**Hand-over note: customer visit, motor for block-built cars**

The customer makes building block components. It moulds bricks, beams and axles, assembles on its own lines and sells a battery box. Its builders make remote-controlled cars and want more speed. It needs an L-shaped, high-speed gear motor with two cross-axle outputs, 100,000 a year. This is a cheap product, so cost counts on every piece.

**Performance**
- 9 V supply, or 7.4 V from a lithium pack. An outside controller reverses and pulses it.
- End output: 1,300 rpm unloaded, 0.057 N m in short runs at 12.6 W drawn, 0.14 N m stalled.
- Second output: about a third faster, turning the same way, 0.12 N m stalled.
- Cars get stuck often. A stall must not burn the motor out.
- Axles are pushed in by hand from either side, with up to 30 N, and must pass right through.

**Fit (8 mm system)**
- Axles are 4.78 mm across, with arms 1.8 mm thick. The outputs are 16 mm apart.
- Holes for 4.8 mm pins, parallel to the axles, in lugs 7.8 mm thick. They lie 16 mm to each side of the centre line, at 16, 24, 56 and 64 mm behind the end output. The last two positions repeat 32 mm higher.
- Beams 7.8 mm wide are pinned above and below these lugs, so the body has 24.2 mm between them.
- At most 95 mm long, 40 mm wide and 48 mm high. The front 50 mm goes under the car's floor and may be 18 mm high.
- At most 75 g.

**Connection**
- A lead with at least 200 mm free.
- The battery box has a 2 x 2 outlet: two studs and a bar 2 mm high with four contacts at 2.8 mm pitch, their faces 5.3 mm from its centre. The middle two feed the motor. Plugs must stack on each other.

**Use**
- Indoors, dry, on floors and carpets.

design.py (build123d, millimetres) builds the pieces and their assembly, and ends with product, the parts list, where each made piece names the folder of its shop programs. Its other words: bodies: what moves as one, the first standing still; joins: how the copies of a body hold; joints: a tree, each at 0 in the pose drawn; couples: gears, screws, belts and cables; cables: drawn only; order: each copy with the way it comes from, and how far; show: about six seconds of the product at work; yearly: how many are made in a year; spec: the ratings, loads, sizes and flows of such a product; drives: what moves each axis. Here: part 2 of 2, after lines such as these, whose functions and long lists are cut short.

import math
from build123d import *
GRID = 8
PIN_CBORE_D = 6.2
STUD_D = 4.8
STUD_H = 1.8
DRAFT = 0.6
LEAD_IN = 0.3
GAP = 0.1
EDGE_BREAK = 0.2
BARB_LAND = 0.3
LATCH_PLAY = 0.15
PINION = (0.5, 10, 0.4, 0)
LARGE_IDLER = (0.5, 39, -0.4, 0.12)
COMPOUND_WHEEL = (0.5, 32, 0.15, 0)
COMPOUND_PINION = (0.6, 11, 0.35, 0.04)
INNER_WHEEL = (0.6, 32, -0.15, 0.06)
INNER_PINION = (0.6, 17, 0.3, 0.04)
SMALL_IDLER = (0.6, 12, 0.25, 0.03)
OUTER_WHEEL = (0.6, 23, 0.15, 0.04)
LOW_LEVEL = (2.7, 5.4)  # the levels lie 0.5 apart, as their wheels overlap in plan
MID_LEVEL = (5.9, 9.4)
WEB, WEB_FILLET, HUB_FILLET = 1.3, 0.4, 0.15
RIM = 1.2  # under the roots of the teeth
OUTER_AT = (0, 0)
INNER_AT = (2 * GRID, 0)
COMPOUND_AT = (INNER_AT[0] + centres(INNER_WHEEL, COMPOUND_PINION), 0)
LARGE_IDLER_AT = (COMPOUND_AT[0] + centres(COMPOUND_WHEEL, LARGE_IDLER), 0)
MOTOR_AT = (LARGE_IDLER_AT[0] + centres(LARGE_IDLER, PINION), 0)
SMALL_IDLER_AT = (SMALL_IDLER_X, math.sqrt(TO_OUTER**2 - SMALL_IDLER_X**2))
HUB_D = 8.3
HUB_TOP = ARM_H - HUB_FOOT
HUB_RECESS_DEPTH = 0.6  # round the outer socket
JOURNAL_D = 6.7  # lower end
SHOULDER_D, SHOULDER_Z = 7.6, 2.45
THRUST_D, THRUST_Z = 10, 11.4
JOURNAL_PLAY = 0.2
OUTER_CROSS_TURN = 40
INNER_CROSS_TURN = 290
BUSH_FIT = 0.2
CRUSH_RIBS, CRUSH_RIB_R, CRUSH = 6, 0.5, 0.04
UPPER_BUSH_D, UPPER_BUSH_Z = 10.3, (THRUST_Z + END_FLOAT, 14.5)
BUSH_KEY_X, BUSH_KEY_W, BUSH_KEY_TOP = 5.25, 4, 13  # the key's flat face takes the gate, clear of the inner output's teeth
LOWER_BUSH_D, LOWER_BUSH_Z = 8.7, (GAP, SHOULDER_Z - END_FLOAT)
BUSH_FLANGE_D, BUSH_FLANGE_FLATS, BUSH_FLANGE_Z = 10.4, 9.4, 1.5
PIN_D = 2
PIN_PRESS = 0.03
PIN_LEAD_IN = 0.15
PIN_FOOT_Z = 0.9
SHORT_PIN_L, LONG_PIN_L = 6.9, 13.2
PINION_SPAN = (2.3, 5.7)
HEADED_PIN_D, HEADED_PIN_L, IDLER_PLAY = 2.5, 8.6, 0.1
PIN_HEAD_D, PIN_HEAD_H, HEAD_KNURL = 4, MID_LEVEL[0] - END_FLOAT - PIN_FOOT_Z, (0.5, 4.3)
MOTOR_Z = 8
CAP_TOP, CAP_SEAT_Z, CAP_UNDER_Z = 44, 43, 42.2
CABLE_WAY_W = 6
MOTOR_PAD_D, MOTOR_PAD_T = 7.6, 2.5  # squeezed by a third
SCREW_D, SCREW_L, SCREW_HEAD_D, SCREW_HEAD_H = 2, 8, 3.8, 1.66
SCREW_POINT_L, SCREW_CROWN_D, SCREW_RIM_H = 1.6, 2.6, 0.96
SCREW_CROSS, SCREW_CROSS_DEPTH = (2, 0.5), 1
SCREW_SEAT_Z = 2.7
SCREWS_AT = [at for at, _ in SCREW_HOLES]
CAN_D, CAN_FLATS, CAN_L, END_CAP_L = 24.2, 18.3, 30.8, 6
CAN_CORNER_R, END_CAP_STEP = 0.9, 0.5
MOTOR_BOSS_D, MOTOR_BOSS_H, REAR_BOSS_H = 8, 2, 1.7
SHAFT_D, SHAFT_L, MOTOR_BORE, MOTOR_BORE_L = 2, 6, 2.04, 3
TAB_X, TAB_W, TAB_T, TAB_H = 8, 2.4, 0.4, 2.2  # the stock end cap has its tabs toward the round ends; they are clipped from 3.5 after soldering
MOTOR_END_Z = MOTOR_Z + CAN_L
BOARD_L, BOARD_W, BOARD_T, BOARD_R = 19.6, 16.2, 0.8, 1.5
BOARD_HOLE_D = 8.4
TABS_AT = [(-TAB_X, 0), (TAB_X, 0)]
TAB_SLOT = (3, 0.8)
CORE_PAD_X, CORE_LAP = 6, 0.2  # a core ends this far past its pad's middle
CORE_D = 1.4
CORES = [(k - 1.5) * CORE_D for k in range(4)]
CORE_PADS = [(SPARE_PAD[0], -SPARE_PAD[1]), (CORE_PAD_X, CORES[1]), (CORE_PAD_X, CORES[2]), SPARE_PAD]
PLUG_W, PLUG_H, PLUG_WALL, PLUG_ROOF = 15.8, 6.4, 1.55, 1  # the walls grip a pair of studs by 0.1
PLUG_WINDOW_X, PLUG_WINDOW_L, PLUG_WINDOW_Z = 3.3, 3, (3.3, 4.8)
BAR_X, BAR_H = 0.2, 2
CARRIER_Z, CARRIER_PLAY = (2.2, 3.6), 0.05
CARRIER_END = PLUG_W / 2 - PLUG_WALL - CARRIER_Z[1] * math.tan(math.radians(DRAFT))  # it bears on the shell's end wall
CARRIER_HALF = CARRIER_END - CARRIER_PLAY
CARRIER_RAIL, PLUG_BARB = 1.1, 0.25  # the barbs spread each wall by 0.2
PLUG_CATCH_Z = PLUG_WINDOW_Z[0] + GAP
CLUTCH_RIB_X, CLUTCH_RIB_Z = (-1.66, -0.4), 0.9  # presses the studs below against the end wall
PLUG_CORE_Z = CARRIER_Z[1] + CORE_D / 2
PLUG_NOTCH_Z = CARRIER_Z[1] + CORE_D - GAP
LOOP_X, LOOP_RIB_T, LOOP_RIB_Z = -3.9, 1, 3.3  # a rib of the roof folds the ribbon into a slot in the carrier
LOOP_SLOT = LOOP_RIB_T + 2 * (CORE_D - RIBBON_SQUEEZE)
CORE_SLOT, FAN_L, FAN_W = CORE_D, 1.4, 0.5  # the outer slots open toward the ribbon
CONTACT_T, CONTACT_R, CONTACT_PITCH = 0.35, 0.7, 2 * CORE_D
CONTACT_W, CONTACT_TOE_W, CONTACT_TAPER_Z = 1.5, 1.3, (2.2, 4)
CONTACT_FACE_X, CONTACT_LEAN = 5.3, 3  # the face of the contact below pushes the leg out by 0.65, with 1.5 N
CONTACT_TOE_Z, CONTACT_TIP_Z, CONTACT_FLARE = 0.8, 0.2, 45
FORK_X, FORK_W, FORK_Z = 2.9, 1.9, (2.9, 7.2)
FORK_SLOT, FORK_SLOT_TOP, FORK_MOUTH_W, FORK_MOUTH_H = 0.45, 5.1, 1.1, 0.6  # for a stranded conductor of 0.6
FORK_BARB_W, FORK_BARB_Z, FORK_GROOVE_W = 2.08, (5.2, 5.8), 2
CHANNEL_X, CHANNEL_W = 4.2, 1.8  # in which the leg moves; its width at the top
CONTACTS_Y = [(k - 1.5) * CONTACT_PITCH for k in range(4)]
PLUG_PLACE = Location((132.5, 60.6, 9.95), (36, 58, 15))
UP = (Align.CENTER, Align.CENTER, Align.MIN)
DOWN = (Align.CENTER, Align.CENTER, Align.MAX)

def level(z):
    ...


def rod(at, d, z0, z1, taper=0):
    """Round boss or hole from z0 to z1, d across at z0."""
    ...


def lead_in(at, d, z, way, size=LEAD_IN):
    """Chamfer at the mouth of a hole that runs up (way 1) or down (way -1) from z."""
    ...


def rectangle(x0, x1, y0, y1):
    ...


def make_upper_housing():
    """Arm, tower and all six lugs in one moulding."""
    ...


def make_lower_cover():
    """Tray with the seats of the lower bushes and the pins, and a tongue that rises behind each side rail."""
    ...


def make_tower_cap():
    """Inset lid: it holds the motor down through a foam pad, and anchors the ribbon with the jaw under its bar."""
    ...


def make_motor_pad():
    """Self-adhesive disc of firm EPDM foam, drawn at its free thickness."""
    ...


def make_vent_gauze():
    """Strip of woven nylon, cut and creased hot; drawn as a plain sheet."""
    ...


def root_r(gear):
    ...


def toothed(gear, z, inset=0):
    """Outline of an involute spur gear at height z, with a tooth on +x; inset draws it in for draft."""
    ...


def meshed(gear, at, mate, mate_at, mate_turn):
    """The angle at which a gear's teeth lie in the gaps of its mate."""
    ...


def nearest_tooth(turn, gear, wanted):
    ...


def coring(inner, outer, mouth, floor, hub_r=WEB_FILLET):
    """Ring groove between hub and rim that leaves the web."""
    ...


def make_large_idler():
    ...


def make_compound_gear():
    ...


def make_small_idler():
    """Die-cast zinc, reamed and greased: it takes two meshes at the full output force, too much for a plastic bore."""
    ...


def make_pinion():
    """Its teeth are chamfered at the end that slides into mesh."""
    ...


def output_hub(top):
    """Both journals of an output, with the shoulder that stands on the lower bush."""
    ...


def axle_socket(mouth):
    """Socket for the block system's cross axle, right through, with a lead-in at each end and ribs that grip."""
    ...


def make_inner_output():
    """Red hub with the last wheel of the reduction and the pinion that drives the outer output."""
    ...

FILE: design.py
def make_outer_output():
    recess = HUB_TOP - HUB_RECESS_DEPTH
    with BuildPart() as output:
        add(output_hub(HUB_TOP))
        add(rod((0, 0), PIN_CBORE_D, recess, HUB_TOP), mode=Mode.SUBTRACT)
        extrude(toothed(OUTER_WHEEL, MID_LEVEL[0]), amount=MID_LEVEL[1] - MID_LEVEL[0])
        add(coring(SHOULDER_D / 2 + GAP, root_r(OUTER_WHEEL) - RIM, MID_LEVEL[0], MID_LEVEL[1] - WEB), mode=Mode.SUBTRACT)
        add(rod((0, 0), THRUST_D, THRUST_Z, MID_LEVEL[1], taper=-DRAFT))
        add(axle_socket(recess), mode=Mode.SUBTRACT)
    return output.part


# ---------------------------------------------------------------- bushes and pins


def ribbed_sleeve(d, lead, tail):
    """Outside of a bush, with its crush ribs; the end at height lead goes in first and is chamfered."""
    with BuildPart() as sleeve:
        with BuildSketch(level(lead)):
            Circle(d / 2)
            with PolarLocations((d + BUSH_FIT) / 2 + CRUSH - CRUSH_RIB_R, CRUSH_RIBS, 180 / CRUSH_RIBS):
                Circle(CRUSH_RIB_R)
        extrude(amount=tail - lead)
        add(rod((0, 0), d - 2 * EDGE_BREAK, lead, tail, taper=-45), mode=Mode.INTERSECT)
    return sleeve.part


def make_upper_bush():
    foot, top = UPPER_BUSH_Z
    with BuildPart() as bush:
        add(ribbed_sleeve(UPPER_BUSH_D, top, foot))
        with BuildSketch(level(foot)):
            Rectangle(BUSH_KEY_X, BUSH_KEY_W, align=(Align.MIN, Align.CENTER))
        extrude(amount=BUSH_KEY_TOP - foot)
        add(rod((0, 0), HUB_D + JOURNAL_PLAY, foot, top), mode=Mode.SUBTRACT)
        add(lead_in((0, 0), HUB_D + JOURNAL_PLAY, foot, 1), mode=Mode.SUBTRACT)
    return bush.part


def bush_flange(play=0):
    with BuildSketch() as flange:
        Circle(BUSH_FLANGE_D / 2 + play)
        Rectangle(BUSH_FLANGE_FLATS + 2 * play, 2 * BUSH_FLANGE_D, mode=Mode.INTERSECT)
    return flange.sketch


def make_lower_bush():
    foot, top = LOWER_BUSH_Z
    with BuildPart() as bush:
        add(ribbed_sleeve(LOWER_BUSH_D, foot, top))
        with BuildSketch(level(BUSH_FLANGE_Z)):
            add(bush_flange())
            with Locations((0, BUSH_FLANGE_FLATS / 2)):  # a third flat takes the gate, clear of the pocket's round end
                Rectangle(BUSH_FLANGE_D, BUSH_FLANGE_D, align=(Align.CENTER, Align.MIN), mode=Mode.SUBTRACT)
        extrude(amount=top - BUSH_FLANGE_Z)
        add(rod((0, 0), JOURNAL_D + JOURNAL_PLAY, foot, top), mode=Mode.SUBTRACT)
    return bush.part


def plain_pin(length):
    with BuildPart() as pin:
        Cylinder(PIN_D / 2, length, align=UP)
        chamfer(pin.edges().filter_by(GeomType.CIRCLE), EDGE_BREAK)
    return pin.part


def make_short_pin():
    return plain_pin(SHORT_PIN_L)


def make_long_pin():
    return plain_pin(LONG_PIN_L)


def make_headed_pin():
    """It stands on its head, whose upper face carries the small idler."""
    with BuildPart() as pin:
        Cylinder(PIN_HEAD_D / 2, PIN_HEAD_H, align=UP)
        Cylinder(HEADED_PIN_D / 2, HEADED_PIN_L, align=UP)
        chamfer(pin.edges().group_by(Axis.Z)[0], LEAD_IN)
        chamfer(pin.edges().group_by(Axis.Z)[-1], EDGE_BREAK)
        fillet(pin.edges().filter_by(GeomType.CIRCLE).filter_by_position(Axis.Z, PIN_HEAD_H - GAP, PIN_HEAD_H + GAP), PIN_LEAD_IN)
    return pin.part


# ---------------------------------------------------------------- bought parts and board


def make_screw():
    with BuildPart() as screw:
        with BuildSketch(Plane.XZ):
            Polygon((0, -SCREW_L), (EDGE_BREAK, -SCREW_L), (SCREW_D / 2, SCREW_POINT_L - SCREW_L), (SCREW_D / 2, 0), (SCREW_HEAD_D / 2, 0), (SCREW_HEAD_D / 2, SCREW_RIM_H), (SCREW_CROWN_D / 2, SCREW_HEAD_H), (0, SCREW_HEAD_H), align=None)
        revolve(axis=Axis.Z)
        with BuildSketch(level(SCREW_HEAD_H)):
            Rectangle(*SCREW_CROSS)
            Rectangle(*SCREW_CROSS, rotation=90)
        extrude(amount=-SCREW_CROSS_DEPTH, mode=Mode.SUBTRACT)
    return screw.part


def make_motor():
    """Can and end cap; the front lies on z = 0 and the shaft points down."""
    with BuildPart() as motor:
        with BuildSketch():
            Circle(CAN_D / 2)
            Rectangle(CAN_D + 1, CAN_FLATS, mode=Mode.INTERSECT)
        extrude(amount=CAN_L - END_CAP_L)
        fillet(motor.faces().sort_by(Axis.Z)[0].edges(), CAN_CORNER_R)
        with BuildSketch(level(CAN_L - END_CAP_L)):
            Circle(CAN_D / 2 - END_CAP_STEP)
            Rectangle(CAN_D, CAN_FLATS - 2 * END_CAP_STEP, mode=Mode.INTERSECT)
        extrude(amount=END_CAP_L)
        Cylinder(MOTOR_BOSS_D / 2, MOTOR_BOSS_H, align=DOWN)
        Cylinder(MOTOR_BORE / 2, 2 * MOTOR_BORE_L, mode=Mode.SUBTRACT)
        with Locations((0, 0, CAN_L)):
            Cylinder(MOTOR_BOSS_D / 2, REAR_BOSS_H, align=UP)
            with Locations(*TABS_AT):
                Box(TAB_T, TAB_W, TAB_H, align=UP)
    return motor.part


def make_motor_shaft():
    with BuildPart() as shaft:
        with Locations((0, 0, -SHAFT_L)):
            Cylinder(SHAFT_D / 2, SHAFT_L + MOTOR_BORE_L - GAP, align=UP)
        chamfer(shaft.edges().group_by(Axis.Z)[0], EDGE_BREAK)
    return shaft.part


def make_terminal_board():
    with BuildPart() as board:
        with BuildSketch():
            RectangleRounded(BOARD_L, BOARD_W, BOARD_R)
            Circle(BOARD_HOLE_D / 2, mode=Mode.SUBTRACT)
            with Locations(*TABS_AT):
                SlotOverall(*TAB_SLOT, rotation=90, mode=Mode.SUBTRACT)
        extrude(amount=BOARD_T)
    return board.part


# ---------------------------------------------------------------- plug


def plug_outside():
    with BuildPart() as brick:
        Box(PLUG_W, PLUG_W, PLUG_H, align=UP)
        draft(brick.faces().filter_by(Axis.X), Plane.XY, DRAFT)
    return brick.part


def plug_room():
    with BuildPart() as room:
        with BuildSketch():
            Rectangle(PLUG_W - 2 * PLUG_WALL, PLUG_W - 2 * PLUG_WALL)
        extrude(amount=PLUG_H, taper=DRAFT)
        with BuildSketch():  # lead-in for the carrier's barbs and the studs below
            Rectangle(PLUG_W - 2 * (PLUG_WALL - EDGE_BREAK), PLUG_W - 2 * (PLUG_WALL - EDGE_BREAK))
        extrude(amount=1, taper=20)
    return room.part


def make_plug_shell():
    """Brick with two studs; the contact bar rises through its roof."""
    inside, roof = PLUG_W / 2 - PLUG_WALL, PLUG_H - PLUG_ROOF
    with BuildPart() as shell:
        add(plug_outside())
        add(plug_room(), mode=Mode.SUBTRACT)
        with BuildSketch(level(roof)):
            Polygon(*rectangle(-inside, BAR_X - CARRIER_PLAY, -inside, inside), align=None)
        extrude(amount=PLUG_ROOF)
        for y in (-GRID / 2, GRID / 2):
            add(rod((-GRID / 2, y), STUD_D, PLUG_H, PLUG_H + STUD_H))
            add(rod((-GRID / 2, y), STUD_D - 2 * PLUG_ROOF, roof, roof + STUD_H), mode=Mode.SUBTRACT)
        fillet(shell.edges().group_by(Axis.Z)[-1], EDGE_BREAK)
        with BuildSketch(Plane.XZ), Locations((-PLUG_WINDOW_X, sum(PLUG_WINDOW_Z) / 2), (PLUG_WINDOW_X, sum(PLUG_WINDOW_Z) / 2)):
            Rectangle(PLUG_WINDOW_L, PLUG_WINDOW_Z[1] - PLUG_WINDOW_Z[0])
        extrude(amount=PLUG_W, both=True, mode=Mode.SUBTRACT)
        with BuildSketch(level(LOOP_RIB_Z)), Locations((LOOP_X, 0)):  # the ribbon loops round this rib
            Rectangle(LOOP_RIB_T, CABLE_WAY_W - 4 * GAP)
        extrude(amount=roof + STUD_H - LOOP_RIB_Z - PLUG_ROOF)
        with BuildSketch(), Locations((-PLUG_W / 2, 0)):  # the ribbon's notch
            Rectangle(4 * PLUG_WALL, CABLE_WAY_W + GAP)
        extrude(amount=PLUG_NOTCH_Z, taper=DRAFT, mode=Mode.SUBTRACT)
    return shell.part


def make_plug_carrier():
    """Floor of the plug, with the comb that parts the cores, carries the contacts and forms the bar."""
    (under, floor), top, roof = CARRIER_Z, PLUG_H + BAR_H, PLUG_H - PLUG_ROOF
    with BuildPart() as carrier:
        with BuildSketch(level(under)):
            Polygon(*rectangle(-CARRIER_HALF, CARRIER_END, -CARRIER_HALF, CARRIER_HALF), align=None)
            with Locations((LOOP_X, 0)):  # its edges pinch the ribbon against both sides of the roof's rib
                Rectangle(LOOP_SLOT, CABLE_WAY_W, mode=Mode.SUBTRACT)
        extrude(amount=floor - under)
        with BuildSketch(level(floor)):
            Polygon(*rectangle(BAR_X, CARRIER_END, -CARRIER_HALF, CARRIER_HALF), align=None)
            with Locations(*[(CARRIER_END, y) for y in CONTACTS_Y]):
                Rectangle(2 * CARRIER_END, CORE_SLOT, mode=Mode.SUBTRACT)
            edge = CONTACTS_Y[-1] - CORE_SLOT / 2
            for side in (-1, 1):
                Polygon((BAR_X, side * edge), (BAR_X, side * (edge - FAN_W)), (BAR_X + FAN_L, side * edge), align=None, mode=Mode.SUBTRACT)
        extrude(amount=top - floor, taper=DRAFT)

        # rails that stop against the roof, and their barbs
        with BuildSketch(level(floor)), Locations((0, CARRIER_HALF - CARRIER_RAIL / 2), (0, CARRIER_RAIL / 2 - CARRIER_HALF)):
            Rectangle(2 * (PLUG_WINDOW_X + PLUG_WINDOW_L / 2), CARRIER_RAIL)
        extrude(amount=roof - floor)
        for x in (-PLUG_WINDOW_X, PLUG_WINDOW_X):
            with BuildSketch(Plane.YZ.offset(x)):
                Polygon((CARRIER_HALF, PLUG_CATCH_Z), (CARRIER_HALF + PLUG_BARB, PLUG_CATCH_Z), (CARRIER_HALF + PLUG_BARB, PLUG_CATCH_Z + BARB_LAND), (CARRIER_HALF, PLUG_WINDOW_Z[1] - GAP), align=None)
                mirror(about=Plane.YZ)
            extrude(amount=PLUG_WINDOW_L / 2 - 2 * GAP, both=True)

        # tab that shuts the shell's notch under the ribbon
        with BuildSketch(level(under)):
            Polygon(*rectangle(GAP - PLUG_W / 2, -CARRIER_HALF, GAP - CABLE_WAY_W / 2, CABLE_WAY_W / 2 - GAP), align=None)
        extrude(amount=floor - under)
        with BuildSketch(level(LATCH_PLAY)):
            Polygon(*rectangle(GAP - PLUG_W / 2, PLUG_WALL - PLUG_W / 2, GAP - CABLE_WAY_W / 2, CABLE_WAY_W / 2 - GAP), align=None)
        extrude(amount=under - LATCH_PLAY)

        # rib that grips the studs below
        with BuildSketch(level(under)):
            Polygon(*rectangle(*CLUTCH_RIB_X, -CARRIER_HALF, CARRIER_HALF), align=None)
        extrude(amount=CLUTCH_RIB_Z - under)
        chamfer(carrier.edges().filter_by(Axis.Y).filter_by_position(Axis.Z, CLUTCH_RIB_Z - GAP, CLUTCH_RIB_Z + GAP), EDGE_BREAK)

        # for each contact a groove that holds its fork, and a channel for its bridge and leg
        add(fork_grooves(), mode=Mode.SUBTRACT)
        add(leg_channels(), mode=Mode.SUBTRACT)
    return carrier.part


def leg_channels():
    top = PLUG_H + BAR_H
    with BuildPart() as channels:
        for x, floor in ((FORK_X, FORK_Z[1]), (CHANNEL_X, CARRIER_Z[0])):
            with BuildSketch(level(top)), Locations(*[(x, y) for y in CONTACTS_Y]):
                Rectangle(PLUG_W / 2 - x, CHANNEL_W, align=(Align.MIN, Align.CENTER))
            extrude(amount=floor - top, taper=DRAFT)
    return channels.part


def fork_grooves():
    with BuildPart() as grooves:
        with BuildSketch(level(FORK_Z[0])), Locations(*[(FORK_X, y) for y in CONTACTS_Y]):
            Rectangle(CONTACT_T - PIN_PRESS, FORK_GROOVE_W)
        extrude(amount=PLUG_H + BAR_H - FORK_Z[0])
    return grooves.part


def contact_line():
    """Middle line of a contact in x and z: fork, bridge, spring leg, flared toe."""
    top, face = PLUG_H + BAR_H - CONTACT_T / 2, CONTACT_FACE_X - CONTACT_T / 2
    toe = face - (top - CONTACT_TOE_Z) * math.tan(math.radians(CONTACT_LEAN))
    tip = toe + (CONTACT_TOE_Z - CONTACT_TIP_Z) * math.tan(math.radians(CONTACT_FLARE))
    return [(FORK_X, FORK_Z[0]), (FORK_X, top), (face, top), (toe, CONTACT_TOE_Z), (tip, CONTACT_TIP_Z)]


def fork_edge():
    """One edge of the fork as (half width, z), from its tip to its shoulder."""
    foot, shoulder = FORK_Z
    return [(FORK_W / 2, foot), (FORK_W / 2, FORK_BARB_Z[0]), (FORK_BARB_W / 2, FORK_BARB_Z[1]), (FORK_W / 2, FORK_BARB_Z[1]), (FORK_W / 2, shoulder), (CONTACT_W / 2, shoulder)]


def fork_slot():
    """One side of the slot that cuts through the insulation, as (half width, z)."""
    return [(FORK_MOUTH_W / 2, FORK_Z[0]), (FORK_SLOT / 2, FORK_Z[0] + FORK_MOUTH_H), (FORK_SLOT / 2, FORK_SLOT_TOP)]


def make_plug_contact():
    """Staple of bronze strip. Its leg wipes sideways on the contact of the plug or socket below, so it does not lift the plug."""
    top, middle = PLUG_H + BAR_H, (FORK_X + CHANNEL_X) / 2
    leg_edge = [(CONTACT_TOE_W / 2, 0), (CONTACT_TOE_W / 2, CONTACT_TAPER_Z[0]), (CONTACT_W / 2, CONTACT_TAPER_Z[1])]
    with BuildPart() as blank:  # its outline, seen along the plug
        for half, reach in ((fork_slot()[::-1] + fork_edge(), -GRID), (leg_edge, GRID)):
            half = half + [(CONTACT_W / 2, top)]
            with BuildSketch(Plane.YZ.offset(middle)):
                Polygon(*half, *[(-y, z) for y, z in reversed(half)], align=None)
            extrude(amount=reach)
    with BuildPart() as contact:
        with BuildSketch(Plane.XZ):
            with BuildLine():
                FilletPolyline(*contact_line(), radius=CONTACT_R + CONTACT_T / 2)
            trace(line_width=CONTACT_T)
        extrude(amount=FORK_W, both=True)
        add(blank.part, mode=Mode.INTERSECT)
    return contact.part


# ---------------------------------------------------------------- ribbon

# Stations of the ribbon, inside the cap as (x, z), then as (middle, direction across it): from the board, in a slack arch over the rear
# tab into the cap's window, round the jaw and out; two turns of the coil; then down to the plug.
RIBBON_INSIDE = [(65.7, 41.5), (67, 42.5), (68.4, 41.6), (69.3, 40.1), (70.6, 39.7), (71.5, 40.7), (71.7, 42.4)]
RIBBON_COIL = [
    ((73.6, 0.3, 45.7), (0, 10, 0)), ((76.1, 1.3, 48.2), (-1, 10, 0)), ((80.5, 2.2, 50.9), (0, 10, 0)), ((85.4, 2.4, 54.9), (2, 10, -1)),
    ((89.5, 2.7, 58.4), (3, 9, -2)), ((93.1, 2.1, 59.6), (4, 8, -4)), ((97.4, 0.1, 58.6), (5, 8, -3)), ((101.5, -2.2, 57), (5, 9, -2)),
    ((103.7, -4.7, 53.2), (5, 9, -2)), ((102.7, -6.1, 48.3), (3, 9, -1)), ((99.4, -5.5, 44.9), (4, 9, -1)), ((95.2, -3, 43.2), (4, 9, -1)),
    ((91.4, 0.7, 44), (5, 9, -1)), ((88.9, 4.9, 47.3), (5, 8, -3)), ((88.3, 8.4, 51.5), (5, 8, -3)), ((90.2, 10, 56.5), (3, 9, -2)),
    ((94, 9.4, 59.4), (3, 9, -1)), ((98.9, 7.5, 60.4), (4, 9, 0)), ((103.6, 4.4, 59.1), (5, 8, -1)), ((106.7, 0.7, 54.9), (5, 8, -3)),
    ((107.3, -2.5, 49.2), (4, 8, -3)), ((105.6, -4.3, 43.9), (4, 9, -1)), ((101.8, -3.9, 40.7), (4, 9, -1)), ((96.9, -2, 39.6), (4, 9, 0)),
    ((92.3, 2, 40.3), (5, 9, -1)), ((88.4, 6.8, 42.9), (5, 8, -2)), ((84.9, 9.3, 46.2), (5, 8, 0)), ((81.5, 8.3, 50.7), (5, 8, 3)),
    ((79.5, 2.9, 57), (6, 6, 5)), ((80.8, -1.3, 60), (4, 6, 7)), ((84.6, -3.8, 60.1), (3, 7, 6)), ((90.3, -3.1, 57.3), (2, 7, 7)),
    ((97.4, 2.7, 51.7), (1, 6, 8)), ((108.5, 17.1, 40.3), (-1, 6, 8)), ((120.5, 35.5, 27.5), (-1, 6, 8)),
]


def in_plug(x, y, z):
    return (PLUG_PLACE * Location((x, y, z))).position


def plug_way(x, y, z):
    return in_plug(x, y, z) - PLUG_PLACE.position


def core_route(pad, across, contact_y):
    """One core of the ribbon, from its pad on the board through the fork of its contact in the plug."""
    stations = [((x, 0, z), (0, 1, 0)) for x, z in RIBBON_INSIDE] + RIBBON_COIL
    middles = [Vector(at) for at, _ in stations] + [in_plug(-PLUG_W, 0, PLUG_CORE_Z)]
    start = Vector(MOTOR_AT[0] + pad[0] - CORE_LAP, pad[1], MOTOR_END_Z + BOARD_T + CORE_D / 2)
    rise = (middles[0] + Vector(0, across, 0) - start).normalized()
    route = [(start, (rise + Vector(1, 0, 0)).normalized())]
    for k, (_, side) in enumerate(stations):
        before = (middles[k] - middles[k - 1]).normalized() if k else rise
        way = (before + (middles[k + 1] - middles[k]).normalized()).normalized()
        side = (Vector(side) - way * way.dot(Vector(side))).normalized()
        route.append((middles[k] + side * across, way))
    loop = LOOP_SLOT / 2 + CORE_D / 4
    for x, y, z in (
        (-PLUG_W, across, PLUG_CORE_Z), (LOOP_X - loop, across, PLUG_CORE_Z), (LOOP_X, across, LOOP_RIB_Z - CORE_D / 2), (LOOP_X + loop, across, PLUG_CORE_Z),
        (BAR_X + FAN_L, contact_y, PLUG_CORE_Z), (CHANNEL_X - GAP, contact_y, PLUG_CORE_Z),
    ):
        route.append((in_plug(x, y, z), plug_way(1, 0, 0)))
    return [["frame", list(at), list(way)] for at, way in route]


# ---------------------------------------------------------------- assembly

OUTER_TURN = OUTER_CROSS_TURN
SMALL_IDLER_TURN = meshed(SMALL_IDLER, SMALL_IDLER_AT, OUTER_WHEEL, OUTER_AT, OUTER_TURN)
INNER_TURN = nearest_tooth(meshed(INNER_PINION, INNER_AT, SMALL_IDLER, SMALL_IDLER_AT, SMALL_IDLER_TURN), INNER_PINION, INNER_CROSS_TURN)
COMPOUND_TURN = meshed(COMPOUND_PINION, COMPOUND_AT, INNER_WHEEL, INNER_AT, INNER_TURN)
LARGE_IDLER_TURN = meshed(LARGE_IDLER, LARGE_IDLER_AT, COMPOUND_WHEEL, COMPOUND_AT, COMPOUND_TURN)
PINION_TURN = meshed(PINION, MOTOR_AT, LARGE_IDLER, LARGE_IDLER_AT, LARGE_IDLER_TURN)

if __name__ == "__main__":
    screw, contact, upper_bush, lower_bush = make_screw(), make_plug_contact(), make_upper_bush(), make_lower_bush()
    assembly = Compound(children=[
        Location((0, 0, 0)) * make_upper_housing(),  # Upper housing-1
        Location((0, 0, 0)) * make_lower_cover(),  # Lower cover-1
        Location((0, 0, 0)) * make_tower_cap(),  # Tower cap-1
        Location((*MOTOR_AT, MOTOR_Z)) * make_motor(),  # Motor-1
        Location((*MOTOR_AT, MOTOR_Z)) * make_motor_shaft(),  # Motor shaft-1
        Location((*MOTOR_AT, PINION_SPAN[0]), (0, 0, PINION_TURN)) * make_pinion(),  # Pinion-1
        Location((*LARGE_IDLER_AT, 0), (0, 0, LARGE_IDLER_TURN)) * make_large_idler(),  # Large idler-1
        Location((*COMPOUND_AT, 0), (0, 0, COMPOUND_TURN)) * make_compound_gear(),  # Compound gear-1
        Location((*INNER_AT, 0), (0, 0, INNER_TURN)) * make_inner_output(),  # Inner output-1
        Location((*SMALL_IDLER_AT, 0), (0, 0, SMALL_IDLER_TURN)) * make_small_idler(),  # Small idler-1
        Location((*OUTER_AT, 0), (0, 0, OUTER_TURN)) * make_outer_output(),  # Outer output-1
        Location((*LARGE_IDLER_AT, PIN_FOOT_Z)) * make_short_pin(),  # Short pin-1
        Location((*COMPOUND_AT, PIN_FOOT_Z)) * make_long_pin(),  # Long pin-1
        Location((*SMALL_IDLER_AT, PIN_FOOT_Z)) * make_headed_pin(),  # Headed pin-1
        *[Location((*at, 0)) * upper_bush for at in (OUTER_AT, INNER_AT)],  # Upper bush
        *[Location((*at, 0)) * lower_bush for at in (OUTER_AT, INNER_AT)],  # Lower bush
        *[Location((*at, SCREW_SEAT_Z), (180, 0, 0)) * screw for at in SCREWS_AT],  # Screw
        Location((*MOTOR_AT, MOTOR_END_Z)) * make_terminal_board(),  # Terminal board-1
        Location((*MOTOR_AT, CAP_UNDER_Z - MOTOR_PAD_T)) * make_motor_pad(),  # Motor pad-1
        Location((0, 0, 0)) * make_vent_gauze(),  # Vent gauze-1
        PLUG_PLACE * make_plug_shell(),  # Plug shell-1
        PLUG_PLACE * make_plug_carrier(),  # Plug carrier-1
        *[PLUG_PLACE * Location((0, y, 0)) * contact for y in CONTACTS_Y],  # Plug contact
    ])

MOTOR_NAME = "small brushed DC motor 280, 9 V, 16400 rpm, 3.2 A stalled, shaft 2 x 6"
CONTACT_COPIES = [f"Plug contact-{k + 1}" for k in range(len(CONTACTS_Y))]
SHAFTS = {  # joint: axis, height of its bearing, copies
    "outer output": (OUTER_AT, GRID, ["Outer output-1"]),
    "small idler": (SMALL_IDLER_AT, GRID, ["Small idler-1"]),
    "inner output": (INNER_AT, GRID, ["Inner output-1"]),
    "compound gear": (COMPOUND_AT, GRID, ["Compound gear-1"]),
    "large idler": (LARGE_IDLER_AT, LOW_LEVEL[1], ["Large idler-1"]),
    "rotor": (MOTOR_AT, MOTOR_Z, ["Motor shaft-1", "Pinion-1"]),
}
MESHES = [  # from the driven output back to the motor
    ("small idler", SMALL_IDLER, "outer output", OUTER_WHEEL),
    ("inner output", INNER_PINION, "small idler", SMALL_IDLER),
    ("compound gear", COMPOUND_PINION, "inner output", INNER_WHEEL),
    ("large idler", LARGE_IDLER, "compound gear", COMPOUND_WHEEL),
    ("rotor", PINION, "large idler", LARGE_IDLER),
]
ABOVE, BELOW = [0, 0, 1], [0, 0, -1]

product = {
    "name": "L-shaped high-speed gear motor for building block models",
    "yearly": 100000,

    "pieces": {
        "Upper housing": {"folder": "upper_housing", "material": "ABS", "finish": "#1b1b1c plastic"},
        "Lower cover": {"folder": "lower_cover", "material": "ABS", "finish": "#1b1b1c plastic"},
        "Tower cap": {"folder": "tower_cap", "material": "ABS", "finish": "#1b1b1c plastic"},
        "Motor": {"bought": MOTOR_NAME, "material": "steel", "finish": "zinc steel", "grams": 36},  # with its magnets, rotor and plastic end cap
        "Motor shaft": {"bought": MOTOR_NAME, "material": "steel", "finish": "steel", "grams": 0.3},
        "Pinion": {"folder": "pinion", "material": "brass C360", "finish": "brass"},
        "Large idler": {"folder": "large_idler", "material": "acetal (POM)", "finish": "white plastic"},
        "Compound gear": {"folder": "compound_gear", "material": "PA6", "finish": "#e6dfc8 plastic"},
        "Inner output": {"folder": "inner_output", "material": "acetal (POM)", "finish": "#d8141e plastic"},
        "Small idler": {"folder": "small_idler", "material": "zinc", "finish": "zinc"},
        "Outer output": {"folder": "outer_output", "material": "acetal (POM)", "finish": "#d8141e plastic"},
        "Upper bush": {"folder": "upper_bush", "material": "PA6", "finish": "#1b1b1c plastic"},
        "Lower bush": {"folder": "lower_bush", "material": "PA6", "finish": "#1b1b1c plastic"},
        "Short pin": {"folder": "short_pin", "material": "stainless steel 304", "finish": "stainless steel"},
        "Long pin": {"folder": "long_pin", "material": "stainless steel 304", "finish": "stainless steel"},
        "Headed pin": {"folder": "headed_pin", "material": "stainless steel 304", "finish": "stainless steel"},
        "Screw": {"bought": "TAPPING 2x8"},
        "Terminal board": {"folder": "terminal_board", "material": "FR4", "finish": "green"},
        "Motor pad": {"folder": "motor_pad", "material": "foam", "finish": "black rubber"},
        "Vent gauze": {"folder": "vent_gauze", "material": "PA6", "finish": "#1b1b1c plastic"},
        "Plug shell": {"folder": "plug_shell", "material": "ABS", "finish": "#6f7375 plastic"},
        "Plug carrier": {"folder": "plug_carrier", "material": "ABS", "finish": "#a0a4a6 plastic"},
        "Plug contact": {"folder": "plug_contact", "material": "phosphor bronze", "finish": "nickel"},
    },
    "bodies": {"frame": ["Upper housing-1"], **{name: copies for name, (_, _, copies) in SHAFTS.items()}},
    "joins": [
        ["Short pin-1", "Lower cover-1", "press"],
        ["Long pin-1", "Lower cover-1", "press"],
        ["Headed pin-1", "Lower cover-1", "press"],
        ["Pinion-1", "Motor shaft-1", "press"],
        ["Terminal board-1", "Motor-1", "solder"],
        ["Tower cap-1", "Upper housing-1", "snap"],
        ["Motor pad-1", "Tower cap-1", "glue"],
        ["Plug shell-1", "Plug carrier-1", "snap"],
        *[[contact, "Plug carrier-1", "press"] for contact in CONTACT_COPIES],
    ],
    "joints": [{"name": name, "type": "hinge", "on": "frame", "moves": name, "at": [*at, z], "axis": ABOVE} for name, (at, z, _) in SHAFTS.items()],
    "couples": [{"follows": a, "drive": b, "ratio": -gear_b[1] / gear_a[1], "between": [SHAFTS[a][2][-1], SHAFTS[b][2][-1]]} for a, gear_a, b, gear_b in MESHES],
    # 16,400 rpm and 15 mN m at stall, through 12.6 : 1 at 74 %: 1,300 rpm and 0.14 N m.
    # The rated torque (1.4 A) is a short-time rating, as on all motors of this kind; about 0.025 N m (0.7 A) can be held for good.
    "drives": [{"joint": "outer output", "by": ["Motor-1", "Motor shaft-1"], "rated": 0.057, "peak": 0.14, "speed": 7800, "brake": False}],
    # Supply: one rail of 9 V (7.4 V from a lithium pack), 1.4 A working and 3.2 A stalled, from the
    # battery box or receiver under the plug, which also reverses, pulses and stops it.
    # Motor: contacts 2 and 3, cores C1 and C2, pads J1.2 and J1.3, fuse F1 (1.1 A hold), motor tabs; 100 nF across.
    # The outer contacts (9 V, ground) pass through the plug for stacking; their cores end on spare pads.
    # There is no brake, encoder, sensor, stop button or fan.
    "cables": [{"d": CORE_D, "finish": "black rubber", "through": core_route(pad, across, y)} for pad, across, y in zip(CORE_PADS, CORES, CONTACTS_Y)],
    "order": [
        {"put": ["Lower cover-1"]},
        {"put": ["Lower bush-1", "Lower bush-2"], "from": ABOVE, "travel": 12},
        {"put": ["Short pin-1", "Long pin-1", "Headed pin-1"], "from": ABOVE, "travel": 12},
        {"put": ["Large idler-1"], "from": ABOVE, "travel": 14},
        {"put": ["Compound gear-1"], "from": ABOVE, "travel": 14},
        {"put": ["Small idler-1"], "from": ABOVE, "travel": 14},
        {"put": ["Outer output-1"], "from": ABOVE, "travel": 18},
        {"put": ["Inner output-1"], "from": ABOVE, "travel": 18},
        {"group": "housing", "steps": [  # teeth, pins and bushes are greased before it closes
            {"put": ["Upper housing-1"]},
            {"put": ["Upper bush-1", "Upper bush-2"], "from": BELOW, "travel": 14},
        ]},
        {"put": ["@housing"], "from": ABOVE, "travel": 20},
        {"put": [f"Screw-{k + 1}" for k in range(len(SCREWS_AT))], "from": BELOW, "travel": 14},
        {"put": ["Vent gauze-1"], "from": ABOVE, "travel": 30},
        {"group": "motor", "steps": [
            {"put": ["Motor-1", "Motor shaft-1"]},
            {"put": ["Pinion-1"], "from": BELOW, "travel": 8},
            {"put": ["Terminal board-1"], "from": ABOVE, "travel": 8},
        ]},
        {"put": ["@motor"], "from": ABOVE, "travel": 46},
        {"group": "plug", "steps": [  # the ribbon's slit end is laid in the comb unstripped; the contacts pierce it as they are pressed in
            {"put": ["Plug carrier-1"]},
            {"put": CONTACT_COPIES, "from": list(plug_way(0, 0, 1)), "travel": 10},
            {"put": ["Plug shell-1"], "from": list(plug_way(0, 0, 1)), "travel": 12},
        ]},
        {"put": ["@plug"], "from": ABOVE, "travel": 30},  # it hangs on the ribbon alone
        {"group": "cap", "steps": [
            {"put": ["Tower cap-1"]},
            {"put": ["Motor pad-1"], "from": BELOW, "travel": 10},
        ]},
        {"put": ["@cap"], "from": ABOVE, "travel": 14},  # once the ribbon is soldered to the board and lies in its notch
    ],
    "show": [
        {"move": {"outer output": 400}, "seconds": 2.5, "steady": True},
        {"move": {"outer output": 1030}, "seconds": 1.5, "steady": True},
        {"move": {"outer output": 0}, "seconds": 2.5, "steady": True},
    ],
    "spec": {
        "grams": 66,
        "volts": 9,
        "watts": 12.6,
        "loads": [
            {"joint": "outer output", "newton_metres": 0.14},  # stalled
            {"joint": "inner output", "newton_metres": 0.12},  # stalled
            {"on": "Inner output-1", "newtons": 30, "way": BELOW, "at": [*INNER_AT, HUB_TOP]},  # an axle is pushed in
        ],
    },
}
